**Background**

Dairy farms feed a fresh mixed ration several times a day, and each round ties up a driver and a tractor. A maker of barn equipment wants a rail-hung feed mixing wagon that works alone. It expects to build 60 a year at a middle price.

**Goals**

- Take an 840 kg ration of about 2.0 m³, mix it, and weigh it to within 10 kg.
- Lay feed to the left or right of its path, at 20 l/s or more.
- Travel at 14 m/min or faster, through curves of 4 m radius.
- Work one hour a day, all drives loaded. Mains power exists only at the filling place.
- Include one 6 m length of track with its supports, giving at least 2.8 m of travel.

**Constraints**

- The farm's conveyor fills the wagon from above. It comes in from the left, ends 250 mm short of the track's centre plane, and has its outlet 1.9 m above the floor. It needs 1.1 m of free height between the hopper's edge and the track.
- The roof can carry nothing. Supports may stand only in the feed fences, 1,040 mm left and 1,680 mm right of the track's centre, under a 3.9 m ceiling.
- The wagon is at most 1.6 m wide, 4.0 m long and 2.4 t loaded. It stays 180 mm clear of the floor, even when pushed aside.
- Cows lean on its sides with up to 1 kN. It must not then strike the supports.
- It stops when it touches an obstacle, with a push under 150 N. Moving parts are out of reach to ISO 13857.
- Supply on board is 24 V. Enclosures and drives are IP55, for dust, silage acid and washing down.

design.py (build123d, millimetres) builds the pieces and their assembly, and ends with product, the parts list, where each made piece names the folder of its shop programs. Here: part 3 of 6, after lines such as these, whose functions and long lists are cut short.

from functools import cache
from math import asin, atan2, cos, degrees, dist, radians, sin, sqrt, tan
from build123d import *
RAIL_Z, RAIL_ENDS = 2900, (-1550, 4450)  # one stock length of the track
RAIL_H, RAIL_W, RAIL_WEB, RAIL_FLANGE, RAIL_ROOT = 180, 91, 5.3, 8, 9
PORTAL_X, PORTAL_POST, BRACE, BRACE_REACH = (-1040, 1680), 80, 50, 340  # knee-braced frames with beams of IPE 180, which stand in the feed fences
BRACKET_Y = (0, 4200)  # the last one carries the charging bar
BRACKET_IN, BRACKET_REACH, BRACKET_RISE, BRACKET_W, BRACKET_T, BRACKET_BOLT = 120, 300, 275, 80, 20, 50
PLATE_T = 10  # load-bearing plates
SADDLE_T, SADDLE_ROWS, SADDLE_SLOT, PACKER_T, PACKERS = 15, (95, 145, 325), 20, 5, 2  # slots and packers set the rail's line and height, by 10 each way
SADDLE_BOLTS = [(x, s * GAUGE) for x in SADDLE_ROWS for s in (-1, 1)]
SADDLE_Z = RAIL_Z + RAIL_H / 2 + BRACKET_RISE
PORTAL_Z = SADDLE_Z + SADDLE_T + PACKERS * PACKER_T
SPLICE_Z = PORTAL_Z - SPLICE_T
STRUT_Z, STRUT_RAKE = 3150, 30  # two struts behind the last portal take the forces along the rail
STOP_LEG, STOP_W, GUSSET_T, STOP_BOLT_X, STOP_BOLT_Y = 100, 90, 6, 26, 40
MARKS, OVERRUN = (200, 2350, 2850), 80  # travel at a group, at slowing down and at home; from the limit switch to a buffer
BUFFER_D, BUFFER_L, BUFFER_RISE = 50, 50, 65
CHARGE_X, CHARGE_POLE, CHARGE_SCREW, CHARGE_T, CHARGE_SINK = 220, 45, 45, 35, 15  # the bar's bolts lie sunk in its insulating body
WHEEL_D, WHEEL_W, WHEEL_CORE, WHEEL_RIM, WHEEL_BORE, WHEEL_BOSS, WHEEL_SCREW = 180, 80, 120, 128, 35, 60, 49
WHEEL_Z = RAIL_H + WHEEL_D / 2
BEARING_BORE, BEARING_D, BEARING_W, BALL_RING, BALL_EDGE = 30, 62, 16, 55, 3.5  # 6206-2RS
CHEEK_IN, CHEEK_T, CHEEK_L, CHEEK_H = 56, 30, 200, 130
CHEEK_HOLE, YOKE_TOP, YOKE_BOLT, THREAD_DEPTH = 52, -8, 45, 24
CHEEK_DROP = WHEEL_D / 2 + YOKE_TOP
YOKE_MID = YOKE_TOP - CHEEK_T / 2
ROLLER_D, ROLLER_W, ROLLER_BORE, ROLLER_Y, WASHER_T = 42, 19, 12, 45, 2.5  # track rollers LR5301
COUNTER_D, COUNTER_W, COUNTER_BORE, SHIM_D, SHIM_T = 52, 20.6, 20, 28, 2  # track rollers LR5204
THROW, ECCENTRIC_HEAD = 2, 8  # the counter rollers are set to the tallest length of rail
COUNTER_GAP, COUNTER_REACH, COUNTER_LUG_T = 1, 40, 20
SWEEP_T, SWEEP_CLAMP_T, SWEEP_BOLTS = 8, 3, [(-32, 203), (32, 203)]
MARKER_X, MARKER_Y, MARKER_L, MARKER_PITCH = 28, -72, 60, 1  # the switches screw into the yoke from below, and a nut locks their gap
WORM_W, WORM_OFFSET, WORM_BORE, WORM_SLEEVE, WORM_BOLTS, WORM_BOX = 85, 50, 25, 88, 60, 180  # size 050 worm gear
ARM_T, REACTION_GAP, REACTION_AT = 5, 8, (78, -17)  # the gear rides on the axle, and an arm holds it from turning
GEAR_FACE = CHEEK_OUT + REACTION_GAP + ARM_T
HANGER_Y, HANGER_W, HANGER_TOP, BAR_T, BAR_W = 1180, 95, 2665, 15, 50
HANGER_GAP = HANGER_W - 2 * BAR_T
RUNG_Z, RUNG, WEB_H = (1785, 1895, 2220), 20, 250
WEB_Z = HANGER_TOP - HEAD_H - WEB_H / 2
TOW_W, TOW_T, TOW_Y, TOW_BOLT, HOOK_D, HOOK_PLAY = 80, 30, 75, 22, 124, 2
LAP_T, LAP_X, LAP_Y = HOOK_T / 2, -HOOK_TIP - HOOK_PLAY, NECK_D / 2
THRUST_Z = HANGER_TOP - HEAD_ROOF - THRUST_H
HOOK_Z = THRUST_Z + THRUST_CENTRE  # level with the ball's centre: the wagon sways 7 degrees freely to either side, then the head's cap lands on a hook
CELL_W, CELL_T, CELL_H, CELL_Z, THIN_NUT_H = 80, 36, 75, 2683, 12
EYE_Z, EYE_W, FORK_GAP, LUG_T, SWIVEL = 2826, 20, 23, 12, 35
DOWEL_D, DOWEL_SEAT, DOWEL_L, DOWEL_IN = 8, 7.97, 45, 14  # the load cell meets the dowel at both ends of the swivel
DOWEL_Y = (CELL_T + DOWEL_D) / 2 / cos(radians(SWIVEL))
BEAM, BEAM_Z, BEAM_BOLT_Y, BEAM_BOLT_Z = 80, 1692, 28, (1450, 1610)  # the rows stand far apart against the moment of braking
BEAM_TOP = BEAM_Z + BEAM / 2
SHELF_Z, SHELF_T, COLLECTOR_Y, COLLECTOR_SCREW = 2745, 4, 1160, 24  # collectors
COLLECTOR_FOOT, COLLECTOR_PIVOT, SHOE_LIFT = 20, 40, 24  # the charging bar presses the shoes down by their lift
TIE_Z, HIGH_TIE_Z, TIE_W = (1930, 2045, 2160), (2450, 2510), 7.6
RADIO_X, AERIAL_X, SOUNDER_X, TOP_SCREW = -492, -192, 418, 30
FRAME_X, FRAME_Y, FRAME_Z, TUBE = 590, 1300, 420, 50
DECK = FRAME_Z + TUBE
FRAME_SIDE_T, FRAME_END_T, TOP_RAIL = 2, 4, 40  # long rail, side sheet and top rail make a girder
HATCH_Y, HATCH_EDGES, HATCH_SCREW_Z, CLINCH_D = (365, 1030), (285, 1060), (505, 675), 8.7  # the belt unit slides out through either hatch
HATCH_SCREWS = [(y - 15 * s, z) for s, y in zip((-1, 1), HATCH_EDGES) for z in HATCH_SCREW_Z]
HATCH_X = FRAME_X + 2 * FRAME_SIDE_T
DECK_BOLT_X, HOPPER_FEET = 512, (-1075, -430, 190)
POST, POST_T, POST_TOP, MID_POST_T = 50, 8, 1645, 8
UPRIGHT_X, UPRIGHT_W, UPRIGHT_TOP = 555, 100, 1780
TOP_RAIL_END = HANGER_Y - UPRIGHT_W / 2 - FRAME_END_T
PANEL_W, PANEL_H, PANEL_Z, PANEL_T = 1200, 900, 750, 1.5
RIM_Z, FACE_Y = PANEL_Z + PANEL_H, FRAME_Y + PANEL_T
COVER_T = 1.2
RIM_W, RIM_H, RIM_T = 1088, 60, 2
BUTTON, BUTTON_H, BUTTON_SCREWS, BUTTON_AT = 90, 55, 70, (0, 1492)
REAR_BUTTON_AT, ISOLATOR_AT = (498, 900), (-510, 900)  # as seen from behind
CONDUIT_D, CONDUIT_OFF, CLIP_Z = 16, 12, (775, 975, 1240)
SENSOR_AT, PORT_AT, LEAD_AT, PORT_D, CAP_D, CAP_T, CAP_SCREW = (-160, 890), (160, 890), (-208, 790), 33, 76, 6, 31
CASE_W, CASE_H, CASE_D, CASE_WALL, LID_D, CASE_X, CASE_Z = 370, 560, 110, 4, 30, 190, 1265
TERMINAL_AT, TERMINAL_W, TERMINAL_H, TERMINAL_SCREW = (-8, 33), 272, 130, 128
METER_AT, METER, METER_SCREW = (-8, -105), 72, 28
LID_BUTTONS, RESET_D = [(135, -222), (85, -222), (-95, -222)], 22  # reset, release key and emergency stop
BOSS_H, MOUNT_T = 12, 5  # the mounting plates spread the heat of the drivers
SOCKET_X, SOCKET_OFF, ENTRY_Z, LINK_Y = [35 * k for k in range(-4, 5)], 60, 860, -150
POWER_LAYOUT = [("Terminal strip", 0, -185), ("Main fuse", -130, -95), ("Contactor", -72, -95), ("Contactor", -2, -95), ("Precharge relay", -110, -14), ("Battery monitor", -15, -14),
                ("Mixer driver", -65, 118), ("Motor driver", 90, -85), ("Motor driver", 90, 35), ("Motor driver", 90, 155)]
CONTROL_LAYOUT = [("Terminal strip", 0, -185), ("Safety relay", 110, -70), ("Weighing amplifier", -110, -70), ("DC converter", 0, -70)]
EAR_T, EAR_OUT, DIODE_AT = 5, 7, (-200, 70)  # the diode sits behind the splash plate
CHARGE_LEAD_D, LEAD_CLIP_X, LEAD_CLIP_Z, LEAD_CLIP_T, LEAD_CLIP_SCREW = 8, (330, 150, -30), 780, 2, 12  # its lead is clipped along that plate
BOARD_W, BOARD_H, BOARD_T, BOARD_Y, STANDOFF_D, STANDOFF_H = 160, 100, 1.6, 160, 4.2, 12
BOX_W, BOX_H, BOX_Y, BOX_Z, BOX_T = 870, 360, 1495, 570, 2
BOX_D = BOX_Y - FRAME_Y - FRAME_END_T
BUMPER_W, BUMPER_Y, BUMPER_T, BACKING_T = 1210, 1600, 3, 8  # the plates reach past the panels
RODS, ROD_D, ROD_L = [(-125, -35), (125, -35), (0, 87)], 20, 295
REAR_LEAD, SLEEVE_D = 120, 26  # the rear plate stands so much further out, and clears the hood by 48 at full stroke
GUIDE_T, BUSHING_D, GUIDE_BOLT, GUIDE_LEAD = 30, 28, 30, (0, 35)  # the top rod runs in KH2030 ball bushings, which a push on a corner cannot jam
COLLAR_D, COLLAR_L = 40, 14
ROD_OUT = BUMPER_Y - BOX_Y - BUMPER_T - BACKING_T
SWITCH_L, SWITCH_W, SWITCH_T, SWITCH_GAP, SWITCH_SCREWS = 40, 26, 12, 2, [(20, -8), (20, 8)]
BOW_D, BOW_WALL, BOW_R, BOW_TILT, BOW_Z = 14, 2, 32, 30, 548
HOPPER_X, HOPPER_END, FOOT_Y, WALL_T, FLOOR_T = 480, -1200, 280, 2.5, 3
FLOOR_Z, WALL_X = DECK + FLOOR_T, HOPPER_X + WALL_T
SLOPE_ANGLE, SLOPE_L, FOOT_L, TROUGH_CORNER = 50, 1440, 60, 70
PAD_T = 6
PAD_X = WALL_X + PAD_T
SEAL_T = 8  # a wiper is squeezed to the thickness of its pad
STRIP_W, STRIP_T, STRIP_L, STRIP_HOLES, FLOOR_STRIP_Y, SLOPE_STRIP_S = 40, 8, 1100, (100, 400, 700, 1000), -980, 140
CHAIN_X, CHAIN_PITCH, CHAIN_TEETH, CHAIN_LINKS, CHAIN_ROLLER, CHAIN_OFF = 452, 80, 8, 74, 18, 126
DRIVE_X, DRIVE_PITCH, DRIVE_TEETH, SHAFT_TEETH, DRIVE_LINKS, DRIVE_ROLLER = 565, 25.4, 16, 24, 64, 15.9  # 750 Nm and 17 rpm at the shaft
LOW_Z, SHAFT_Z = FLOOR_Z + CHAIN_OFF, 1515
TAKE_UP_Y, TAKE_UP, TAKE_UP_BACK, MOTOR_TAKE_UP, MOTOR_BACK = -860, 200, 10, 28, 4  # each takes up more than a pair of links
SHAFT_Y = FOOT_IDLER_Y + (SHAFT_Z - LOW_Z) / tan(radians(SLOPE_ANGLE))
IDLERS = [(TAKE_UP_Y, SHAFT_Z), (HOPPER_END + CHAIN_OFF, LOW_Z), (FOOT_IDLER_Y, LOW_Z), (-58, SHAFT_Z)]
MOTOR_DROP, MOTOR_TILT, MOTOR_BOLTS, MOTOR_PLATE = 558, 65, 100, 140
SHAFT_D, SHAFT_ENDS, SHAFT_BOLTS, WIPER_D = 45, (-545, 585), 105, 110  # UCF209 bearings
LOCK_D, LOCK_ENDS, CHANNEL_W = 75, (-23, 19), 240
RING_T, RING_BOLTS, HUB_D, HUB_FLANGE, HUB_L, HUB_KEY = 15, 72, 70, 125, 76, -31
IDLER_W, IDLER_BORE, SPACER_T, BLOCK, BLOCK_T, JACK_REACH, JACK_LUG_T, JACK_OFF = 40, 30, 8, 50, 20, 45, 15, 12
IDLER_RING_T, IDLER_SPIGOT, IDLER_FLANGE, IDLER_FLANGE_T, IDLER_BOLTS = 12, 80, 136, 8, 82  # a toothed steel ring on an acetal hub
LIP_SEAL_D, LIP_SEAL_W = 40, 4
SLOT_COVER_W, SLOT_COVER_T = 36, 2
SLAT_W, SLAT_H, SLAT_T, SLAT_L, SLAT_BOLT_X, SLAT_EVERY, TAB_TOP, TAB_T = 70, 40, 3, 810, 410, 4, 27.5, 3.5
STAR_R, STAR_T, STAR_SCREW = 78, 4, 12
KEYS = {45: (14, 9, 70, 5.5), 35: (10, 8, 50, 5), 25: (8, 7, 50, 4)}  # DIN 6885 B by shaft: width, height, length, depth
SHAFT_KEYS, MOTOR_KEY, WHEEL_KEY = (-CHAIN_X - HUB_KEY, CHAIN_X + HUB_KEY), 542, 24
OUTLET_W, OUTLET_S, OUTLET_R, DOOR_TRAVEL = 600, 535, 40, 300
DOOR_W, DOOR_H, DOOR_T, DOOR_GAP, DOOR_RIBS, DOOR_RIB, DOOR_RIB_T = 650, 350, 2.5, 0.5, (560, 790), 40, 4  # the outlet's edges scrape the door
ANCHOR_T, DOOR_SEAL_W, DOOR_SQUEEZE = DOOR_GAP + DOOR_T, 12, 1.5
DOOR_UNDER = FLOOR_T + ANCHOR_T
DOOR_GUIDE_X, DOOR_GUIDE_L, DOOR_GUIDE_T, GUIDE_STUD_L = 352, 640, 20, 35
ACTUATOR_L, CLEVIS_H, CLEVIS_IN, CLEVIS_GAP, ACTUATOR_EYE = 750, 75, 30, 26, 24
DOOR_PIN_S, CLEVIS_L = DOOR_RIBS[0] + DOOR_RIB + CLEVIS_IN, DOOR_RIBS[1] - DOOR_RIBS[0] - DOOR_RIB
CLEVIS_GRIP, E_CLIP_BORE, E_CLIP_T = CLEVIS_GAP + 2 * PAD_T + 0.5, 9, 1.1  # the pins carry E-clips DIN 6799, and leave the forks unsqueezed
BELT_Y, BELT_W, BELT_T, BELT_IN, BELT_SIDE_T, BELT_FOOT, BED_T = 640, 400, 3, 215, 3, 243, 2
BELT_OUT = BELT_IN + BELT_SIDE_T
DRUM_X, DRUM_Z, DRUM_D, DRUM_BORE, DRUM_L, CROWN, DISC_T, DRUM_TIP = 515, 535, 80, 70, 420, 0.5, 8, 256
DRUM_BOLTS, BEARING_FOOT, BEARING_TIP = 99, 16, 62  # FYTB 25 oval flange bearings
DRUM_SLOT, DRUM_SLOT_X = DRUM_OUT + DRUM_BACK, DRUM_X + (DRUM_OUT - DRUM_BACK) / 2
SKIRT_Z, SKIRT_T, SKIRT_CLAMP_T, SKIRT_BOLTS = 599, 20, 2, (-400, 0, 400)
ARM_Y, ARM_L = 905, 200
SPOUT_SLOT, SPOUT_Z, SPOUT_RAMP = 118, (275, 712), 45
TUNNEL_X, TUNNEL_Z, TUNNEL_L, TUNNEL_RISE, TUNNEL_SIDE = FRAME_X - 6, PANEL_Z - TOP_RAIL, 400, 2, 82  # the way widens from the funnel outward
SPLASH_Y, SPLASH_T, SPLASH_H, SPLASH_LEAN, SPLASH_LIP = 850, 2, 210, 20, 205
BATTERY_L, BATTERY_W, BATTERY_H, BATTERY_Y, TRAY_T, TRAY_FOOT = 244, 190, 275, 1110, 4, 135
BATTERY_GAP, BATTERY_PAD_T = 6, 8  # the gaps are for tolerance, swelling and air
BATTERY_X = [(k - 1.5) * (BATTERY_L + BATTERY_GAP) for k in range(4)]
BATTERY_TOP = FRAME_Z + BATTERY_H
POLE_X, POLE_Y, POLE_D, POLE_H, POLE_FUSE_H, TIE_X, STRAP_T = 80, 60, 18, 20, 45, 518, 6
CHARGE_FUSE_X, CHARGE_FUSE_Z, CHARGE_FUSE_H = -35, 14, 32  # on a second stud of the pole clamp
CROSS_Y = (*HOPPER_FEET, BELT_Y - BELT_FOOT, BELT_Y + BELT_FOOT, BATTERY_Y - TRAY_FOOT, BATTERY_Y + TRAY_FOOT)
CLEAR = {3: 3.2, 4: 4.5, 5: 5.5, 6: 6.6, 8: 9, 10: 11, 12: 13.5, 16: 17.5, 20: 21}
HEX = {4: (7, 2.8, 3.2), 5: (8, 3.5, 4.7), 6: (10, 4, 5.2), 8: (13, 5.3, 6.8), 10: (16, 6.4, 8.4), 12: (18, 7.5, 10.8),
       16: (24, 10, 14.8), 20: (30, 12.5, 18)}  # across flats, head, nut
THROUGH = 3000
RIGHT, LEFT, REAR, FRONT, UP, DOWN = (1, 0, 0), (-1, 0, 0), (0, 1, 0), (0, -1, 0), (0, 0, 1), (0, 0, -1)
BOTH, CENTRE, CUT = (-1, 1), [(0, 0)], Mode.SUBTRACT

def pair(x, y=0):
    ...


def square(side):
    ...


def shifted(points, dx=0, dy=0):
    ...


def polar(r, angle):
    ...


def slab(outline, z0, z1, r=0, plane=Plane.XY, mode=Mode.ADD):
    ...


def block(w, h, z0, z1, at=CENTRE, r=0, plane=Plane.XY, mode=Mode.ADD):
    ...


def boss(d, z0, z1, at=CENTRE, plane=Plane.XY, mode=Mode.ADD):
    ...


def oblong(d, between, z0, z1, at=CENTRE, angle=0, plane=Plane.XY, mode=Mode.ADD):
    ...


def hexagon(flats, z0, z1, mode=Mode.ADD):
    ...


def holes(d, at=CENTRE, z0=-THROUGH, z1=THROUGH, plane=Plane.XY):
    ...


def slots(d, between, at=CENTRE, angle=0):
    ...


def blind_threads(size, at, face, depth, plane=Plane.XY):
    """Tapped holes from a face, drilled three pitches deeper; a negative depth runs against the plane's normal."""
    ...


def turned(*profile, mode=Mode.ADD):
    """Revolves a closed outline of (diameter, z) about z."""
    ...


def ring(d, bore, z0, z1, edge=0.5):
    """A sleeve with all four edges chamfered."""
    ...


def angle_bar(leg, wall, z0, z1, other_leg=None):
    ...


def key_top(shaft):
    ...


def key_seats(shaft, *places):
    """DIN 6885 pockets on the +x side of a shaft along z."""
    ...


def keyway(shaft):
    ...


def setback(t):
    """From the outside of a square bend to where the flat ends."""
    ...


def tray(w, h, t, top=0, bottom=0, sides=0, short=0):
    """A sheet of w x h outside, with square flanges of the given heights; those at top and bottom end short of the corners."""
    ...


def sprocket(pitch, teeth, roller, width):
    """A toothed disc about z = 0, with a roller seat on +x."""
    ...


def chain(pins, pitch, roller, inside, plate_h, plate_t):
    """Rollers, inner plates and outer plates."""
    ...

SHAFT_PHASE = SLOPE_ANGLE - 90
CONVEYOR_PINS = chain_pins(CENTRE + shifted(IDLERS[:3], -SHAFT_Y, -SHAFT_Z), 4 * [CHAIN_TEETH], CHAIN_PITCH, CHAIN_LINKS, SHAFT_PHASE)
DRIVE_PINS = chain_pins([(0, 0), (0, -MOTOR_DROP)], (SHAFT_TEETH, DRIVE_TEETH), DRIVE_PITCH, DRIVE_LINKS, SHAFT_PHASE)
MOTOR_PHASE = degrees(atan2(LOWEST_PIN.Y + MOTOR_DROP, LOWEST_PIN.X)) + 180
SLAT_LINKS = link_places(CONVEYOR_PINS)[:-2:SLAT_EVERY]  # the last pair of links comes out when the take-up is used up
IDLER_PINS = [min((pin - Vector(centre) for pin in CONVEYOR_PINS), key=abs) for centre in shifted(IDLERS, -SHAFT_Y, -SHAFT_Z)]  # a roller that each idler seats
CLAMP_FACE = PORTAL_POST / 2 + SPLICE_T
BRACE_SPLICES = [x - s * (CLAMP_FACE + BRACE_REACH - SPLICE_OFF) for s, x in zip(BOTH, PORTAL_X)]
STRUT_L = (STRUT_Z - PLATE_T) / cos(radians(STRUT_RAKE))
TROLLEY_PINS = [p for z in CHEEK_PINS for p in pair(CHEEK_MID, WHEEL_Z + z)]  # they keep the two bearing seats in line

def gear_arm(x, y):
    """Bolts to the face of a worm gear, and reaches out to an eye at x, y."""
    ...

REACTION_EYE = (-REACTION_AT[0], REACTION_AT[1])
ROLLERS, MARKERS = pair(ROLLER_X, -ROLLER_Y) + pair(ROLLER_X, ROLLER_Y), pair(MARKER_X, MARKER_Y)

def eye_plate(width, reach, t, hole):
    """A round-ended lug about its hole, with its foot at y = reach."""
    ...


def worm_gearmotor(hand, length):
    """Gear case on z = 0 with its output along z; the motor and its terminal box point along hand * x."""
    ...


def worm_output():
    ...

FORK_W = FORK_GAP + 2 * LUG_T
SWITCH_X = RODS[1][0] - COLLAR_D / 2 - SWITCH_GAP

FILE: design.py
def make_take_up_lug():
    """Bridges the slot cover."""
    with BuildPart() as piece:
        block(34, 80, 0, JACK_LUG_T, [(17 - JACK_OFF - 2 * SLOT_COVER_T, 0)])
        block(6, SLOT_COVER_W + 2, 0, JACK_LUG_T, [(-JACK_OFF - 2 * SLOT_COVER_T, 0)], mode=CUT)
        holes(12)
    return piece.part


def make_take_up_block():
    with BuildPart() as piece:
        block(BLOCK, BLOCK, 0, BLOCK_T)
        holes(CLEAR[20])
    return piece.part


def make_jack_lug():
    with BuildPart() as piece:
        block(30, 50, 0, JACK_LUG_T, [(15 - JACK_OFF, 0)])
        holes(12)
    return piece.part


def make_bearing_pad():
    with BuildPart() as piece:
        block(150, 150, 0, PAD_T, r=15)
        holes(WIPER_D)
        holes(CLEAR[12], square(SHAFT_BOLTS))
    return piece.part


def make_drive_channel():
    """Holds the mixer's bearing and gearmotor apart against the pull of the roller chain, and guards that chain up to the side cover."""
    top, low, deep = MOTOR_DROP / 2, (MOTOR_BACK - MOTOR_TAKE_UP - MOTOR_DROP) / 2, FRAME_X - WALL_X - 2.5
    with BuildPart() as piece:
        tray(CHANNEL_W, MOTOR_DROP + CHANNEL_W, PAD_T, top=deep, bottom=deep, sides=deep, short=2)
        holes(WIPER_D, [(0, top)])
        holes(CLEAR[12], shifted(square(SHAFT_BOLTS), 0, top))
        slots(SHAFT_D + 13, MOTOR_TAKE_UP + MOTOR_BACK, [(0, low)], 90)
        slots(CLEAR[12], MOTOR_TAKE_UP + MOTOR_BACK, shifted(square(MOTOR_BOLTS), 0, low), 90)
    return piece.part


def make_motor_plate():
    """Covers the slots of the drive channel, and takes the push of the jack bolt."""
    with BuildPart() as piece:
        block(MOTOR_PLATE, MOTOR_PLATE, 0, BLOCK_T, r=10)
        holes(SHAFT_D + 13)
        holes(CLEAR[12], square(MOTOR_BOLTS))
    return piece.part


def make_sensor_fin():
    with BuildPart() as piece:
        reach = -SHAFT_ENDS[0] + STAR_T / 2 - WALL_X
        slab([(8, -18), (48, -18), (100, reach), (8, reach)], -PAD_T, 0)
        slots(CLEAR[4], 6, SWITCH_SCREWS)  # to set the switching gap
    return piece.part


# Mixer

def make_mixer_shaft():
    """Ground bar, h6, which needs no turning."""
    with BuildPart() as piece:
        boss(SHAFT_D, *SHAFT_ENDS)
        key_seats(SHAFT_D, *SHAFT_KEYS)
        blind_threads(6, pair(STAR_SCREW), SHAFT_ENDS[0], 18)
    return piece.part


def make_sprocket_hub():
    bore, face, end, spigot = SHAFT_D + 0.04, -RING_T / 2, RING_T / 2 - HUB_L, HUB_D - 0.3
    with BuildPart() as piece:
        turned((bore + 2, end), (HUB_D - 2, end), (HUB_D, end + 1), (HUB_D, face - 12), (HUB_FLANGE, face - 12), (HUB_FLANGE, face), (spigot, face),
               (spigot, -face - 1), (spigot - 2, -face), (bore + 2, -face), (bore, -face - 1), (bore, end + 1))
        keyway(SHAFT_D)
        holes(10, square(RING_BOLTS))
        holes(8, [(0, HUB_KEY)], 0, HUB_D, Plane.YZ)
    return piece.part


def make_sprocket_ring():
    with BuildPart() as piece:
        sprocket(CHAIN_PITCH, CHAIN_TEETH, CHAIN_ROLLER, RING_T)
        holes(HUB_D)
        holes(CLEAR[10], square(RING_BOLTS))
    return piece.part


def make_idler_hub():
    """Runs on its stub axle, greased between two lip seals."""
    half, face, spigot, seat, floor = IDLER_W / 2, IDLER_RING_T / 2, IDLER_SPIGOT - 0.3, LIP_SEAL_D, IDLER_W / 2 - LIP_SEAL_W
    back = face + IDLER_FLANGE_T
    with BuildPart() as piece:
        turned((seat + 1, -half), (58, -half), (60, 1 - half), (60, -face), (spigot - 1, -face), (spigot, 0.5 - face), (spigot, face), (IDLER_FLANGE, face), (IDLER_FLANGE, back),
               (60, back), (60, half - 1), (58, half), (seat + 1, half), (seat, half - 0.5), (seat, floor), (IDLER_BORE, floor), (IDLER_BORE, -floor), (seat, -floor), (seat, 0.5 - half))
        holes(CLEAR[8], square(IDLER_BOLTS))
    return piece.part


def make_idler_ring():
    with BuildPart() as piece:
        sprocket(CHAIN_PITCH, CHAIN_TEETH, CHAIN_ROLLER, IDLER_RING_T)
        holes(IDLER_SPIGOT)
        holes(CLEAR[8], square(IDLER_BOLTS))
        holes(34, [polar(81, (k + 0.5) * 360 / CHAIN_TEETH) for k in range(CHAIN_TEETH)])
    return piece.part


def make_idler_seal():  # its lip points away from the hub
    with BuildPart() as piece:
        turned((LIP_SEAL_D, 0), (LIP_SEAL_D, LIP_SEAL_W), (LIP_SEAL_D - 2, LIP_SEAL_W), (LIP_SEAL_D - 2, 1.2), (IDLER_BORE + 4, 1.2), (IDLER_BORE + 1, 3.5), (IDLER_BORE - 0.4, 3),
               (IDLER_BORE + 2, 0))
    return piece.part


def make_stub_axle():
    journal, head, tip = IDLER_BORE - 0.2, -IDLER_W - 0.5, 64
    with BuildPart() as piece:
        turned((0, head - 6), (48, head - 6), (50, head - 5), (50, head), (journal, head), (journal, -0.5), (journal - 1, 0), (20, 0), (20, tip - 2), (16, tip), (0, tip))
        holes(5, pair(20))  # for a pin spanner
    return piece.part


def make_idler_spacer():
    with BuildPart() as piece:
        boss(70, 0, SPACER_T)
        holes(CLEAR[20])
    return piece.part

@cache
def make_right_chain():
    inside = 20
    plate = -inside / 2 - TAB_T
    with BuildPart() as tab:
        slab([(0, plate), (TAB_TOP, plate), (TAB_TOP, -57), (TAB_TOP - TAB_T, -57), (TAB_TOP - TAB_T, plate - TAB_T), (0, plate - TAB_T)], -22, 22, plane=Plane.YZ)
        holes(CLEAR[10], [(SLAT_BOLT_X - CHAIN_X, 0)], plane=Plane.ZX)
    with BuildPart() as piece:
        chain(CONVEYOR_PINS, CHAIN_PITCH, CHAIN_ROLLER, inside, 25, TAB_T)
        with Locations(*SLAT_LINKS):
            add(tab.part)
    return piece.part


def make_left_chain():
    right = make_right_chain()
    with BuildPart() as piece:
        mirror(right, Plane.XY)
    return piece.part


def make_slat():
    """A tube with its wide side along the pull: wedged at mid-span, it takes the drive's peak at 250 MPa. The mitred ends drain it, and bare its nuts."""
    half = (SLAT_L + SLAT_H) / 2 + 1
    with BuildPart() as piece:
        block(SLAT_H, SLAT_W, -half, half, r=2 * SLAT_T)
        block(SLAT_H - 2 * SLAT_T, SLAT_W - 2 * SLAT_T, -half, half, r=SLAT_T, mode=CUT)
        for s in BOTH:
            split(bisect_by=Plane((0, 0, s * SLAT_L / 2), z_dir=(1, 0, -s)))
        holes(CLEAR[10], [(0, s * SLAT_BOLT_X) for s in BOTH], 0, SLAT_H, Plane.YZ)
    return piece.part


def make_wiper():
    with BuildPart() as piece:
        boss(WIPER_D - 12, 0, SEAL_T)
        holes(SHAFT_D - 1)
    return piece.part


SHAFT_LOCK, DRUM_LOCK = 45, 31  # set screws of the bearing inserts, over the housing's foot


def make_shaft_bearing():
    with BuildPart() as piece:
        block(137, 137, 0, BEARING_FOOT, r=16)
        turned((0, BEARING_FOOT), (108, BEARING_FOOT), (100, 38), (0, 38))
        holes(SHAFT_D + 12.1)
        holes(16, square(SHAFT_BOLTS))
    return piece.part


def make_shaft_insert():
    with BuildPart() as piece:
        ring(SHAFT_D + 12, SHAFT_D, 3, 52)
        holes(6, [(0, SHAFT_LOCK)], 0, SHAFT_D, Plane.YZ)
    return piece.part


SPROCKET_SCREW = MOTOR_KEY - DRIVE_X


def make_drive_sprocket():
    with BuildPart() as piece:
        sprocket(DRIVE_PITCH, DRIVE_TEETH, DRIVE_ROLLER, 16)
        boss(72, -55, 19)
        holes(SHAFT_D + 0.02)
        keyway(SHAFT_D)
        holes(8, [(0, SPROCKET_SCREW)], 0, 36, Plane.YZ)
    return piece.part


def make_shaft_sprocket():
    with BuildPart() as piece:
        sprocket(DRIVE_PITCH, SHAFT_TEETH, DRIVE_ROLLER, 16)
        boss(115, *LOCK_ENDS)
        holes(LOCK_D)
    return piece.part


def make_locking_bush():
    face = LOCK_ENDS[1] - 6
    with BuildPart() as piece:
        ring(LOCK_D, SHAFT_D, LOCK_ENDS[0], face)
        boss(13, face, face + 8, [polar((LOCK_D + SHAFT_D) / 4, 22.5 + 45 * k) for k in range(8)])
        block(LOCK_D, 2, -THROUGH, THROUGH, [(LOCK_D / 2, 0)], mode=CUT)
    return piece.part


def make_drive_chain():
    with BuildPart() as piece:
        chain(DRIVE_PINS, DRIVE_PITCH, DRIVE_ROLLER, 17, 21, 3.5)
    return piece.part


MOTOR_BOX = (330, 0, -185)
MOTOR_HOLES = [polar(MOTOR_BOLTS / sqrt(2), 45 + 90 * k - MOTOR_TILT) for k in range(4)]


def make_mixer_gearmotor():
    with BuildPart() as piece:
        block(230, 190, -160, -8, [(15, 0)], r=60)
        boss(170, -8, 0)
        for d, x0, x1 in ((120, 110, 140), (156, 140, 155), (146, 155, 385), (152, 385, 430)):
            boss(d, x0, x1, [(0, -84)], Plane.YZ)
        block(80, 70, MOTOR_BOX[2], -140, [MOTOR_BOX[:2]], r=8)
        holes(SHAFT_D + 0.1, CENTRE, -120, 0)
        holes(12, MOTOR_HOLES, -28, 0)
    return piece.part


def make_mixer_output():
    with BuildPart() as piece:
        boss(SHAFT_D, -120, SHAFT_ENDS[1] - WALL_X)
        key_seats(SHAFT_D, MOTOR_KEY - WALL_X)
    return piece.part


def make_pulse_star():
    with BuildPart() as piece:
        boss(60, 0, STAR_T)
        block(2 * STAR_R, 20, 0, STAR_T, r=5)
        block(20, 2 * STAR_R, 0, STAR_T, r=5)
        holes(CLEAR[6], pair(STAR_SCREW))
    return piece.part


# Outlet door

def make_door():
    with BuildPart() as piece:
        block(DOOR_W, DOOR_H, 0, DOOR_T, r=8)
    return piece.part


def make_door_rib():
    with BuildPart() as piece:
        angle_bar(DOOR_RIB, DOOR_RIB_T, -OUTLET_W / 2, OUTLET_W / 2)
    return piece.part


REBATE_LIP, REBATE_ROOT, REBATE_LOW = OUTLET_W / 2 + 10 - DOOR_GUIDE_X, DOOR_W / 2 + 0.5 - DOOR_GUIDE_X, -ANCHOR_T - 0.1
DOOR_GUIDE = [(REBATE_ROOT, 0), (REBATE_ROOT, REBATE_LOW), (REBATE_LIP, REBATE_LOW), (REBATE_LIP, -DOOR_GUIDE_T), (18, -DOOR_GUIDE_T), (18, 0)]


def make_door_guide():
    with BuildPart() as piece:
        slab(DOOR_GUIDE, -DOOR_GUIDE_L / 2, DOOR_GUIDE_L / 2)
        holes(CLEAR[6], CENTRE + pair(DOOR_TRAVEL), plane=Plane.ZX)
    return piece.part


def make_door_seal():
    """The door's lower edge shuts against it."""
    with BuildPart() as piece:
        block(2 * (DOOR_GUIDE_X + REBATE_LIP), DOOR_SEAL_W, -SEAL_T, 0, [(0, -DOOR_SEAL_W / 2)])
    return piece.part


def make_clevis_lug():
    with BuildPart() as piece:
        eye_plate(50, CLEVIS_H, PAD_T, 12.5)
        block(CLEVIS_L - 1, 30, -PAD_T / 2, PAD_T / 2, [(CLEVIS_L / 2 - CLEVIS_IN, CLEVIS_H - 15)])  # the foot reaches from rib to rib
    return piece.part


def make_clevis_pin():
    groove, tip = -CLEVIS_GRIP - E_CLIP_T - 0.05, -CLEVIS_GRIP - 6
    with BuildPart() as piece:
        turned((0, 4), (18, 4), (20, 3), (20, 0), (12, 0), (12, -CLEVIS_GRIP), (E_CLIP_BORE, -CLEVIS_GRIP), (E_CLIP_BORE, groove), (12, groove), (12, tip + 1), (10, tip), (0, tip))
    return piece.part


def make_clevis_clip():
    with BuildPart() as piece:
        boss(18.8, 0, E_CLIP_T)
        holes(E_CLIP_BORE)
        slab([(0, -3.8), (3, -3.8), (10, -6), (10, 6), (3, 3.8), (0, 3.8)], 0, E_CLIP_T, mode=CUT)
    return piece.part


def make_anchor_pad():
    with BuildPart() as piece:
        block(160, CLEVIS_L - 1, 0, ANCHOR_T, r=15)
    return piece.part


ACTUATOR_NUT = 360  # from the rear eye to the spindle nut, with the door shut


def make_door_actuator():
    with BuildPart() as piece:
        boss(30, -ACTUATOR_EYE / 2, ACTUATOR_EYE / 2, plane=Plane.YZ)
        block(ACTUATOR_EYE, 30, 0, 32)
        block(150, 70, 32, 90, [(-35, 0)], r=30)
        boss(64, 90, 230, [(-72, 0)])
        boss(48, 90, ACTUATOR_NUT + 45)
        holes(40.2, CENTRE, ACTUATOR_NUT - DOOR_TRAVEL, ACTUATOR_NUT + 25)
        holes(28.2, CENTRE, ACTUATOR_NUT)
        holes(12.2, plane=Plane.YZ)
    return piece.part


def make_actuator_rod():
    with BuildPart() as piece:
        boss(40, ACTUATOR_NUT, ACTUATOR_NUT + 25)
        boss(28, ACTUATOR_NUT, ACTUATOR_L - 30)
        block(ACTUATOR_EYE, 24, ACTUATOR_L - 32, ACTUATOR_L + 14)
        holes(12.2, [(0, ACTUATOR_L)], plane=Plane.YZ)
    return piece.part


# Cross belt

BELT_SIDE_H = 150


def belt_side():
    drum = DRUM_Z - DECK - BELT_SIDE_H / 2
    tray(2 * FRAME_X - 2, BELT_SIDE_H, BELT_SIDE_T, bottom=48, short=TUBE + 4)
    holes(CLEAR[10], [(BELT_FOOT - BELT_IN, s * DECK_BOLT_X) for s in BOTH], plane=Plane.ZX)
    slots(46, 200, pair(DRUM_SLOT_X, drum + 100), 90)
    slots(CLEAR[10], DRUM_SLOT, [p for s in BOTH for p in pair(DRUM_SLOT_X + s * DRUM_BOLTS / 2, drum)])  # for tension and tracking
    holes(CLEAR[8], [(x, drum + SKIRT_Z - DRUM_Z) for x in SKIRT_BOLTS])
    return drum


def make_belt_side():
    with BuildPart() as piece:
        belt_side()
    return piece.part


def make_belt_back():
    """Stands higher, and laps behind the splash plate."""
    with BuildPart() as piece:
        drum = belt_side()
        block(2 * HOPPER_X - 20, 94, 0, BELT_SIDE_T, [(0, BELT_SIDE_H / 2 + 37)], r=8)
        holes(CLEAR[10], [(DRUM_X - ARM_L, drum)])
    return piece.part


def make_belt_bed():
    with BuildPart() as piece:
        tray(2 * DRUM_X - 130, 2 * BELT_IN, BED_T, top=24, bottom=24)
    return piece.part


def make_belt_skirt():
    """Covers the belt's edge to beyond the nips of both drums."""
    with BuildPart() as piece:
        block(2 * DRUM_X + 60, 40, 0, SKIRT_T, r=3)
        holes(CLEAR[8], [(x, 0) for x in SKIRT_BOLTS])
    return piece.part


def make_skirt_clamp():
    with BuildPart() as piece:
        block(2 * DRUM_X + 50, 25, 0, SKIRT_CLAMP_T, r=3)
        holes(CLEAR[8], [(x, 0) for x in SKIRT_BOLTS])
    return piece.part


def make_drum_tube():
    half, end = DRUM_L / 2, DRUM_D - 2 * CROWN
    with BuildPart() as piece:
        turned((DRUM_BORE, -half), (end, -half), (DRUM_D, -half / 2), (DRUM_D, half / 2), (end, half), (DRUM_BORE, half))
    return piece.part


def make_drum_disc():
    with BuildPart() as piece:
        boss(DRUM_BORE - 0.4, 0, DISC_T)
        holes(WORM_BORE + 0.3)
    return piece.part


def drum_shaft(tip):
    turned((0, -DRUM_TIP), (WORM_BORE - 2, -DRUM_TIP), (WORM_BORE, 1 - DRUM_TIP), (WORM_BORE, tip - 1), (WORM_BORE - 2, tip), (0, tip))


def make_tail_shaft():
    with BuildPart() as piece:
        drum_shaft(DRUM_TIP)
    return piece.part


GEAR_SEAT = ARM_Y + ARM_T - BELT_Y
DRUM_KEY = GEAR_SEAT + WORM_SLEEVE / 2 - 8


def make_drum_shaft():
    with BuildPart() as piece:
        drum_shaft(GEAR_SEAT + WORM_SLEEVE)
        key_seats(WORM_BORE, DRUM_KEY)
        blind_threads(8, CENTRE, GEAR_SEAT + WORM_SLEEVE, -18)
    return piece.part


def make_drum_bearing():
    with BuildPart() as piece:
        slab([(s * x, s * y) for s in BOTH for x, y in ((12, -35), (BEARING_TIP, -9), (BEARING_TIP, 9), (12, 35))], 0, BEARING_FOOT, r=10)
        boss(64, BEARING_FOOT, 26)
        holes(WORM_BORE + 12.1)
        holes(11.5, pair(DRUM_BOLTS / 2))
    return piece.part


def make_drum_insert():
    with BuildPart() as piece:
        ring(WORM_BORE + 12, WORM_BORE, 2, 36)
        holes(6, [(0, DRUM_LOCK)], 0, WORM_BORE, Plane.YZ)
    return piece.part


def make_belt():
    with BuildPart() as piece:
        oblong(DRUM_D + 2 * BELT_T, 2 * DRUM_X, -BELT_W / 2, BELT_W / 2)
        slots(DRUM_D, 2 * DRUM_X)
    return piece.part


def make_belt_gearmotor():
    with BuildPart() as piece:
        worm_gearmotor(-1, 262)
    return piece.part


def make_belt_output():
    with BuildPart() as piece:
        worm_output()
    return piece.part


def make_torque_arm():
    eye = DRUM_X - DRUM_SLOT_X - ARM_L
    with BuildPart() as piece:
        gear_arm(eye - 5, 0)
        slots(CLEAR[10], DRUM_SLOT, [(eye, 0)])  # follows the drum when the belt is tensioned
    return piece.part


def make_arm_spacer():
    with BuildPart() as piece:
        boss(20, 0, ARM_Y - BELT_Y - BELT_OUT)
        holes(12)
    return piece.part


# Batteries

def make_battery_tray():
    with BuildPart() as piece:
        tray(2 * (FRAME_X - TUBE) - 10, BATTERY_W + 2 * setback(TRAY_T), TRAY_T, top=35, bottom=35, short=75)
        block(70, 2 * TRAY_FOOT + 40, 0, TRAY_T, pair(FRAME_X - TUBE - 40), r=5)
        holes(CLEAR[10], pair(DECK_BOLT_X, -TRAY_FOOT) + pair(DECK_BOLT_X, TRAY_FOOT))
        holes(CLEAR[8], pair(TIE_X))
    return piece.part


def make_battery_stop():  # welded on the side away from the battery
    with BuildPart() as piece:
        block(70, 30, 0, TRAY_T, [(0, 15)])
    return piece.part


def make_battery_pad():
    """Sponge, squeezed in the gap beside a block. Tray and strap shut the inner ones in; the outer two are stuck to the stops."""
    with BuildPart() as piece:
        block(BATTERY_W, 30, 0, BATTERY_PAD_T, [(0, 15)])
        block(40, BATTERY_H, 0, BATTERY_PAD_T, [(0, BATTERY_H / 2)])
    return piece.part


def make_battery():
    with BuildPart() as piece:
        block(BATTERY_L, BATTERY_W, 0, BATTERY_H, r=8)
        boss(POLE_D, BATTERY_H, BATTERY_H + POLE_H, pair(POLE_X, POLE_Y))
        boss(30, BATTERY_H, BATTERY_H + 8, [(x, -50) for x in (-75, 0, 75)])
    return piece.part


def make_pole_fuse():
    with BuildPart() as piece:
        block(36, 44, 0, POLE_FUSE_H, r=5)
        block(40, 24, CHARGE_FUSE_Z - 4, CHARGE_FUSE_Z, [(CHARGE_FUSE_X + 8, 0)], r=3)
        boss(8, CHARGE_FUSE_Z, CHARGE_FUSE_Z + 22, [(CHARGE_FUSE_X, 0)])
        holes(POLE_D, CENTRE, 0, POLE_H + 2)
    return piece.part


def make_charge_fuse():  # with its nut and insulating cap
    with BuildPart() as piece:
        block(22, 22, 0, 12, r=3)
        boss(20, 12, CHARGE_FUSE_H)
        holes(8, CENTRE, 0, 26)
    return piece.part


def make_battery_strap():
    with BuildPart() as piece:
        block(2 * TIE_X + 28, 40, 0, STRAP_T)
        holes(CLEAR[8], pair(TIE_X))
    return piece.part


def make_tie_rod():
    with BuildPart() as piece:
        boss(8, -310, 0)
    return piece.part


# Standard parts

def shank(d, length):
    turned((0, 0), (d, 0), (d, 0.5 - length), (d - 1, -length), (0, -length))


def make_bolt(d, length):
    with BuildPart() as piece:
        shank(d, length)
        hexagon(HEX[d][0], 0, HEX[d][1])
    return piece.part


def make_button_screw(d, length):
    head, high = {3: 5.7, 4: 7.6, 5: 9.5, 6: 10.5, 8: 14, 10: 17.5}[d], 0.55 * d
    with BuildPart() as piece:
        with BuildSketch(Plane.XZ):
            with BuildLine():
                Polyline((0.2 * head, high), (0, high), (0, 0), (head / 2, 0), (head / 2, 0.15 * high))
                RadiusArc((0.2 * head, high), (head / 2, 0.15 * high), head / 2)
            make_face()
        revolve(axis=Axis.Z)
        shank(d, length)
        hexagon(0.58 * d, 0.3 * high, high, CUT)
    return piece.part


def make_cap_screw(d, length):
    with BuildPart() as piece:
        shank(d, length)
        boss(1.5 * d + 1, 0, d)
        hexagon(0.75 * d, 0.45 * d, d, CUT)
    return piece.part


def make_sunk_screw(d, length):
    with BuildPart() as piece:
        shank(d, length)
        turned((0, 0), (2.24 * d, 0), (d, -0.62 * d), (0, -0.62 * d))
        hexagon(4, -2.6, 0, CUT)
    return piece.part


def make_set_screw(d, length):
    with BuildPart() as piece:
        shank(d, length)
        hexagon(d / 2, -0.4 * length, 0, CUT)
    return piece.part


def make_nut(d, flats=None, high=None):
    with BuildPart() as piece:
        hexagon(flats or HEX[d][0], 0, high or HEX[d][2])
        holes(d)
    return piece.part


def make_lock_nut(d):
    flats, _, high = HEX[d]
    top = max(5, high + 0.3 * d)
    with BuildPart() as piece:
        hexagon(flats, 0, high)
        turned((0, high), (0.94 * flats, high), (0.8 * flats, top), (0, top))
        holes(d)
    return piece.part


def make_clinch_nut():
    with BuildPart() as piece:
        boss(11, 0, 4)
        boss(CLINCH_D, -0.9, 0)
        holes(6)
    return piece.part


def make_guide_stud():  # its head lies flush in the sheet
    with BuildPart() as piece:
        turned((0, 0), (6, 0), (6, GUIDE_STUD_L - 0.6), (4.8, GUIDE_STUD_L), (0, GUIDE_STUD_L))
    return piece.part


def make_washer(bore, d, t):
    with BuildPart() as piece:
        boss(d, 0, t)
        holes(bore)
    return piece.part


def make_key(shaft):
    """Lies in its seat on the +x side of a shaft along z."""
    width, high, length, _ = KEYS[shaft]
    with BuildPart() as piece:
        block(width, length, key_top(shaft) - high, key_top(shaft), plane=Plane.YZ)
    return piece.part


# Places

def on(at, z, x=None):
    """A place whose z points along z; on an upright face its y points up."""
    return Plane(at, x or (RIGHT if z[2] else Vector(UP).cross(Vector(z))), z).location


def spots(bases, points=CENTRE, z=0, turn=Pos()):
    return [base * Pos(x, y, z) * turn for base in bases for x, y in points]


def point(base, *at):
    return [round(v, 3) for v in (base * Pos(*at)).position]


def outward(s):
    return (s, 0, 0)


FLIP = Rot(180, 0, 0)
ENDS = [Rot(0, 0, 0), Rot(0, 0, 180)]
RAIL_MID = RAIL_Z + RAIL_H / 2
TRAVEL = [y - e * (STOP_LEG + BUFFER_L + HANGER_Y + CHEEK_L / 2 + PLATE_T) for e, y in zip(BOTH, RAIL_ENDS)]
LIMITS = [end - e * OVERRUN for e, end in zip(BOTH, TRAVEL)]
STOPS = [Pos(0, y) * end * on((0, STOP_LEG, RAIL_Z + RAIL_H), LEFT) for end, y in zip(ENDS, RAIL_ENDS)]
PORTAL_SIDES = [(s, x, y) for y in BRACKET_Y for s, x in zip(BOTH, PORTAL_X)]
PORTAL_FEET = [Pos(x, y) for _, x, y in PORTAL_SIDES]
SPLICES = [Pos(x, y, SPLICE_Z) for places in (PORTAL_X, BRACE_SPLICES) for y in BRACKET_Y for x in places]
POST_CLAMPS = [on((x, y, SPLICE_Z - BRACE_REACH), outward(-s)) for s, x, y in PORTAL_SIDES] + [on((x, BRACKET_Y[-1], STRUT_Z), REAR) for x in PORTAL_X]
SADDLES = [Pos(0, y, SADDLE_Z) for y in BRACKET_Y]
STRUTS = [Pos(x, BRACKET_Y[-1] + CLAMP_FACE, STRUT_Z) * Rot(STRUT_RAKE, 0, 90) * Pos(0, 0, -STRUT_L / 2) for x in PORTAL_X]
STRUT_FEET = [Pos(*point(at, 0, 0, -STRUT_L / 2)[:2]) for at in STRUTS]
WEB_PLATES = [on((RAIL_WEB / 2, y, RAIL_MID), RIGHT) for y in BRACKET_Y]
CHARGER = Pos(CHARGE_X, BRACKET_Y[-1], RAIL_MID - BRACKET_W / 2)
PLUMBS = [Pos(0, s * HANGER_Y, 0) for s in BOTH]
TROLLEYS = spots(PLUMBS, z=RAIL_Z)
AXLES = [at * on((0, 0, WHEEL_Z), RIGHT) for at in TROLLEYS]
TRAVEL_GEARS = [at * on((-GEAR_FACE, 0, WHEEL_Z), LEFT) for at in TROLLEYS]
TROLLEY_FACES = spots([at * on((0, 0, 0), way) for at in TROLLEYS for way in (FRONT, REAR)], z=CHEEK_L / 2 + PLATE_T)
COUNTERS = [at * on((-COUNTER_W / 2, s * (CHEEK_L / 2 + PLATE_T + COUNTER_REACH), -COUNTER_D / 2 - COUNTER_GAP), RIGHT, (0, 0, s)) for at in TROLLEYS for s in BOTH]
STUDS = [at * stud for at in TROLLEYS for stud in spots([Pos()], ROLLERS, YOKE_TOP) + spots([Pos()], ROLLERS, WHEEL_Z - CHEEK_DROP, FLIP)]
ECCENTRICS = spots(COUNTERS, [(0, THROW)])
PINS = [at * on((-FORK_W / 2, 0, EYE_Z), RIGHT) for at in PLUMBS]
HANGERS = [end * PLUMBS[0] for end in ENDS]
MARKER, LIMIT = spots(HANGERS[1:], MARKERS, RAIL_Z + YOKE_TOP + 2)
THRUSTS = spots(PLUMBS, z=THRUST_Z)
COLLECTOR = Pos(CHARGE_X, COLLECTOR_Y, SHELF_Z)
TOP_RAILS = [on((s * (FRAME_X - TOP_RAIL / 2), 0, PANEL_Z - TOP_RAIL / 2), REAR) for s in BOTH]
HATCH_FIXES = [on((s * FRAME_X, y, z), outward(s)) for s in BOTH for y, z in HATCH_SCREWS]
RADIO, AERIAL, SOUNDER = (Pos(x, -HANGER_Y, BEAM_TOP) for x in (RADIO_X, AERIAL_X, SOUNDER_X))
RIMS = [at * on((0, -BEAM / 2, RIM_Z + RIM_H / 2), FRONT) for at in HANGERS]
FRONT_FACE, REAR_FACE = FACES = [end * on((0, -FACE_Y, 0), FRONT) for end in ENDS]
COVERS = [on((s * (FRAME_X + COVER_T), e * FRAME_Y / 2, 0), outward(s)) for s in BOTH for e in BOTH]
BUTTONS = [FRONT_FACE * Pos(*BUTTON_AT), REAR_FACE * Pos(*REAR_BUTTON_AT)]
CLIPS = spots([FRONT_FACE], [(0, z) for z in CLIP_Z])
SENSOR, ISOLATOR = FRONT_FACE * Pos(*SENSOR_AT), REAR_FACE * Pos(*ISOLATOR_AT)
POWER, CONTROL = CASES = [REAR_FACE * Pos(s * CASE_X, CASE_Z) for s in (1, -1)]
POWER_WAYS, SIGNAL_WAYS = ([case * on((x, -CASE_H / 2, SOCKET_OFF), FRONT) * Rot(0, 0, 30) for x in SOCKET_X] for case in CASES)
MODULES = [(name, case * Pos(x, y, BOSS_H + MOUNT_T)) for case, layout in zip(CASES, (POWER_LAYOUT, CONTROL_LAYOUT)) for name, x, y in layout]
BOARD = CONTROL * Pos(0, BOARD_Y, BOSS_H + STANDOFF_H)
DIODE = on((DIODE_AT[0], SPLASH_Y + SPLASH_T, PANEL_Z + DIODE_AT[1]), REAR)
LEAD_CLIPS = [on((x, SPLASH_Y + SPLASH_T, LEAD_CLIP_Z), REAR) for x in LEAD_CLIP_X]
PLUS_POLE = Pos(BATTERY_X[-1] + POLE_X, BATTERY_Y + POLE_Y, BATTERY_TOP)
TERMINAL, VOLTMETER, RESET, RELEASE, LID_STOP = spots([CONTROL], [TERMINAL_AT, METER_AT, *LID_BUTTONS], CASE_D + LID_D)
BOXES = [end * on((0, -BOX_Y, BOX_Z), REAR) for end in ENDS]
PLATES = [box * Pos(0, 0, -lead) for box, lead in zip(BOXES, (0, REAR_LEAD))]
BOWS = [end * Pos(0, -BUMPER_Y - lead - BOW_D / 2, BOW_Z) * Rot(90 - BOW_TILT, 0, 0) for end, lead in zip(ENDS, (0, REAR_LEAD))]
GUIDE_FACE = BOX_T + GUIDE_T
GUIDES, ROD_GUIDES = ([box * Pos(x, y, z) * Rot(0, 0, 180 * (x > 0)) for box in BOXES for z in (GUIDE_FACE, BOX_D) for x, y in rods] for rods in (RODS[2:], RODS[:2]))
COLLARS = [box * Pos(*rod, z + COLLAR_L / 2) * Rot(0, 0, -90) for box in BOXES for z, rods in ((-ROD_OUT, RODS), (GUIDE_FACE, RODS[:2])) for rod in rods]
MIXER_SWITCH = on((SHAFT_ENDS[0] - STAR_T / 2, SHAFT_Y + SWITCH_T / 2, SHAFT_Z - STAR_R - SWITCH_GAP), FRONT, DOWN)
BUMPER_SWITCHES = [box * Pos(s * SWITCH_X, RODS[0][1], GUIDE_FACE) * Rot(0, 0, 90 + 90 * s) for box in BOXES for s in BOTH]
SLOPE = Pos(0, FOOT_Y, FLOOR_Z) * Rot(SLOPE_ANGLE, 0, 0)
FLOOR_STRIPS, SLOPE_STRIPS = spots([Pos()], pair(CHAIN_X, FLOOR_STRIP_Y), FLOOR_Z), spots([SLOPE], pair(CHAIN_X, SLOPE_STRIP_S))
STUBS = [on((0, y, z), outward(s), REAR) for y, z in IDLERS for s in (1, -1)]
IDLER_WHEELS = [at * Pos(0, 0, CHAIN_X - 0.25) * Rot(0, 0, turn) for at, turn in zip(STUBS, (s * degrees(atan2(pin.Y, pin.X)) for pin in IDLER_PINS for s in (1, -1)))]
MIXER = on((0, SHAFT_Y, SHAFT_Z), RIGHT)
MIXER_SIDES = [MIXER, MIXER * FLIP]
SHAFT, MOTOR_SHAFT = MIXER * Rot(0, 0, SHAFT_PHASE), MIXER * Pos(0, -MOTOR_DROP) * Rot(0, 0, MOTOR_PHASE)
SPROCKETS = spots([SHAFT, SHAFT * FLIP], z=CHAIN_X)
MIXER_MOTOR = MIXER * Pos(0, -MOTOR_DROP, WALL_X) * Rot(0, 0, MOTOR_TILT)
CLEVISES = [SLOPE * on((0, s, -DOOR_UNDER - CLEVIS_H), way) for s, way in ((DOOR_PIN_S, RIGHT), (DOOR_PIN_S + ACTUATOR_L, LEFT))]
ACTUATOR = SLOPE * on((0, DOOR_PIN_S + ACTUATOR_L, -DOOR_UNDER - CLEVIS_H), FRONT)
BELT_SIDES = [on((0, BELT_Y + s * BELT_IN, 0), (0, s, 0)) for s in BOTH]
DRUMS = [on((s * DRUM_X, BELT_Y, DRUM_Z), REAR) for s in BOTH]
DRUM_ENDS = [drum * turn for drum in DRUMS for turn in (Pos(), FLIP)]
NIPS = [on((s * DRUM_X, BELT_Y, DRUM_Z), (0, -s, 0)) for s in BOTH]
BELT_GEAR = DRUMS[0] * Pos(0, 0, GEAR_SEAT)

TAKE_UPS = [at * on((BLOCK / 2 + TAKE_UP_BACK, 0, PAD_X + JACK_OFF + 2 * SLOT_COVER_T), RIGHT, UP) for at in STUBS[:2]]
JACKS = [MIXER * on((0, MOTOR_PLATE / 2 + JACK_REACH - MOTOR_DROP, PAD_X + JACK_OFF), REAR, UP),  # they tension the roller chain and the belt
         *(on((e * (DRUM_X - BEARING_TIP - JACK_REACH), BELT_Y + s * (BELT_OUT + JACK_OFF), DRUM_Z), outward(-e), (0, s, 0)) for s in BOTH for e in BOTH)]
SLEEVES = spots(AXLES, z=-GEAR_FACE, turn=FLIP) + [BELT_GEAR]
TIES = spots([Pos()], pair(TIE_X, BATTERY_Y))

AT = {
    "Rail": [on((0, 0, RAIL_MID), REAR)],
    "Rail bracket": [on((0, y, RAIL_MID), FRONT) for y in BRACKET_Y],
    "Bracket plate": WEB_PLATES,
    "Saddle plate": SADDLES,
    "Saddle packer": [at * Pos(x, 0, SADDLE_T + k * PACKER_T) for k in range(PACKERS) for at in SADDLES for x in SADDLE_ROWS],
    "Saddle washer": spots(SADDLES, SADDLE_BOLTS, turn=FLIP),
    "Portal post": spots(PORTAL_FEET, z=(SPLICE_Z + PLATE_T) / 2),
    "Portal beam": [on((0, y, PORTAL_Z + RAIL_H / 2), RIGHT) for y in BRACKET_Y],
    "Splice plate": SPLICES,
    "Clamp plate": [at * turn * Pos(0, 0, PORTAL_POST / 2) for turn in (Pos(), FLIP) for at in POST_CLAMPS],
    "Portal brace": [on((x - s * (CLAMP_FACE + BRACE_REACH / 2), y, SPLICE_Z - BRACE_REACH / 2), (-s, 0, 1), (-s, 0, -1)) for s, x, y in PORTAL_SIDES],
    "Portal strut": STRUTS,
    "Portal foot": PORTAL_FEET + STRUT_FEET,
    "End stop": STOPS,
    "Stop gusset": [at * Pos(0, 0, z) for at in STOPS for z in (-STOP_W / 2, STOP_W / 2 - GUSSET_T)],
    "Buffer": [at * on((0, BUFFER_RISE, 0), LEFT) for at in STOPS],
    "Charging bar": [CHARGER],
    "Charging pole": spots([CHARGER], pair(CHARGE_POLE)),
    "Charger washer": spots([CHARGER], pair(CHARGE_SCREW), CHARGE_SINK - CHARGE_T, FLIP),
    "Marker magnet": [Pos(x, HANGER_Y - MARKER_Y + at, RAIL_Z - 3) for x, marks in ((MARKER_X, MARKS), (-MARKER_X, LIMITS)) for at in marks],
    "Trolley plate": [at * on((0, s * (CHEEK_L + PLATE_T) / 2, 0), FRONT) for at in TROLLEYS for s in BOTH],
    "Drive cheek": spots(AXLES, z=-CHEEK_IN),
    "Idle cheek": [at * on((CHEEK_IN, 0, WHEEL_Z), LEFT) for at in TROLLEYS],
    "Spring pin": spots(TROLLEY_FACES, TROLLEY_PINS),
    "Yoke": spots(HANGERS, z=RAIL_Z + YOKE_MID),
    "Yoke lug": [at * Pos(0, 0, z) for at in PINS for z in (LUG_T / 2, FORK_W - LUG_T / 2)],
    "Roller lug": spots(COUNTERS, z=-SHIM_T - COUNTER_LUG_T / 2),
    "Rail sweep": TROLLEY_FACES,
    "Sweep clamp": spots(TROLLEY_FACES, z=SWEEP_T),
    "Wheel hub": AXLES,
    "Tyre": AXLES,
    "Tyre keeper": spots(AXLES, z=-WHEEL_W / 2, turn=FLIP),
    "Wheel axle": AXLES,
    **{f"Wheel bearing {part}": [at * Pos(0, 0, z) for at in AXLES for z in (-CHEEK_IN - BEARING_W, CHEEK_IN)] for part in ("outer", "inner")},
    "Roller washer": STUDS,
    "Guide roller": spots(STUDS, z=WASHER_T),
    "Guide race": spots(STUDS, z=WASHER_T),
    "Roller shim": spots(ECCENTRICS, z=-SHIM_T),
    "Counter roller": ECCENTRICS,
    "Counter race": ECCENTRICS,
    "Eccentric bush": spots(ECCENTRICS, z=COUNTER_W),
    "Reaction arm": spots(TRAVEL_GEARS, z=-ARM_T),
    "Reaction spacer": spots(TRAVEL_GEARS, [REACTION_EYE], -ARM_T - REACTION_GAP),
    "Travel gearmotor": TRAVEL_GEARS,
    "Travel output": SLEEVES[:2],
    "End washer": spots(SLEEVES, z=WORM_SLEEVE),
    "Marker switch": [MARKER],
    "Limit switch": [LIMIT],
    "Switch nut": spots(HANGERS[1:], MARKERS, RAIL_Z + YOKE_TOP - CHEEK_T, FLIP),
    "Hanger pin": PINS,
    "Rod end": spots(PLUMBS, z=EYE_Z),
    "Load cell": spots(HANGERS, z=CELL_Z),
    "Swivel pin": THRUSTS,
    "Thrust race": THRUSTS,
    "Thrust seat": THRUSTS,
    "Tow arm": spots(HANGERS, [(0, TOW_Y)], HOOK_Z + LAP_T),
    "Tow hook": [at * Pos(0, 0, HOOK_Z) * Rot(0, turn, 0) for at in HANGERS for turn in (0, 180)],
    "Stop dowel": spots(HANGERS, [(0, DOWEL_Y)], HANGER_TOP - DOWEL_IN),
    "Hanger head": spots(HANGERS, z=HANGER_TOP),
    "Hanger bar": spots(HANGERS, pair((HANGER_W - BAR_T) / 2), BEAM_TOP + PLATE_T),
    "Hanger rung": [at * on((0, 0, z), RIGHT) for at in HANGERS for z in RUNG_Z],
    "Hanger web": [at * on((0, BAR_W / 2, WEB_Z), REAR) for at in HANGERS],
    "Hanger foot": spots(HANGERS, z=BEAM_TOP),
    "Crossbeam": [at * on((0, 0, BEAM_Z), RIGHT) for at in HANGERS],
    "Beam plate": [at * on((s * (UPRIGHT_X - PLATE_T), 0, BEAM_TOP), outward(s)) for at in HANGERS for s in BOTH],
    "Collector shelf": [on((0, HANGER_Y + BAR_W / 2 + SHELF_T, SHELF_Z), FRONT)],
    "Collector foot": [COLLECTOR],
    "Collector arm": spots([COLLECTOR], z=COLLECTOR_PIVOT),
    "Signal cable tie": [at * Pos(HANGER_GAP / 2, 0, z) for at in PLUMBS for z in TIE_Z],
    "Power cable tie": [at * ENDS[1] * Pos(HANGER_GAP / 2, 0, z) for at in PLUMBS for z in TIE_Z + HIGH_TIE_Z],
    "Radio": [RADIO],
    "Aerial": [AERIAL],
    "Sounder": [SOUNDER],
    "Long rail": [on((s * (FRAME_X - TUBE / 2), 0, DECK - TUBE / 2), REAR) for s in BOTH],
    "Top rail": TOP_RAILS,
    "Rail cap": [at * turn * Pos(0, 0, TOP_RAIL_END) for at in TOP_RAILS for turn in (FLIP, Pos())],
    "Cross member": [on((0, y, DECK - TUBE / 2), RIGHT) for y in CROSS_Y],
    "Corner post": [end * Pos(s * FRAME_X, -FRAME_Y, DECK) * Rot(0, 0, 45 + 45 * s) for end in ENDS for s in BOTH],
    "Middle post": spots([Pos()], pair(FRAME_X - MID_POST_T / 2), PANEL_Z),
    "Top bar": [on((0, -FRAME_Y, POST_TOP), LEFT, REAR)],
    "Upright": spots(HANGERS, pair(UPRIGHT_X + PLATE_T / 2), DECK),
    "Frame side": [on((x, 0, 0), RIGHT) for x in (-FRAME_X - FRAME_SIDE_T, FRAME_X)],
    "Hatch plate": [on((x, 0, 0), RIGHT) for x in (-HATCH_X, HATCH_X - FRAME_SIDE_T)],
    "Spout": [on((s * (HATCH_X + SPOUT_SLOT + PANEL_T), BELT_Y, 0), outward(-s)) for s in BOTH],
    "Spout lid": [on((s * HATCH_X, BELT_Y, SPOUT_Z[1]), UP, outward(s)) for s in BOTH],
    **{f"{side} funnel": [Pos(s * TUNNEL_X, 0, TUNNEL_Z) * Rot(0, -s * TUNNEL_RISE, 0) * Pos(0, 0, -PANEL_T)] for s, side in zip(BOTH, ("Left", "Right"))},
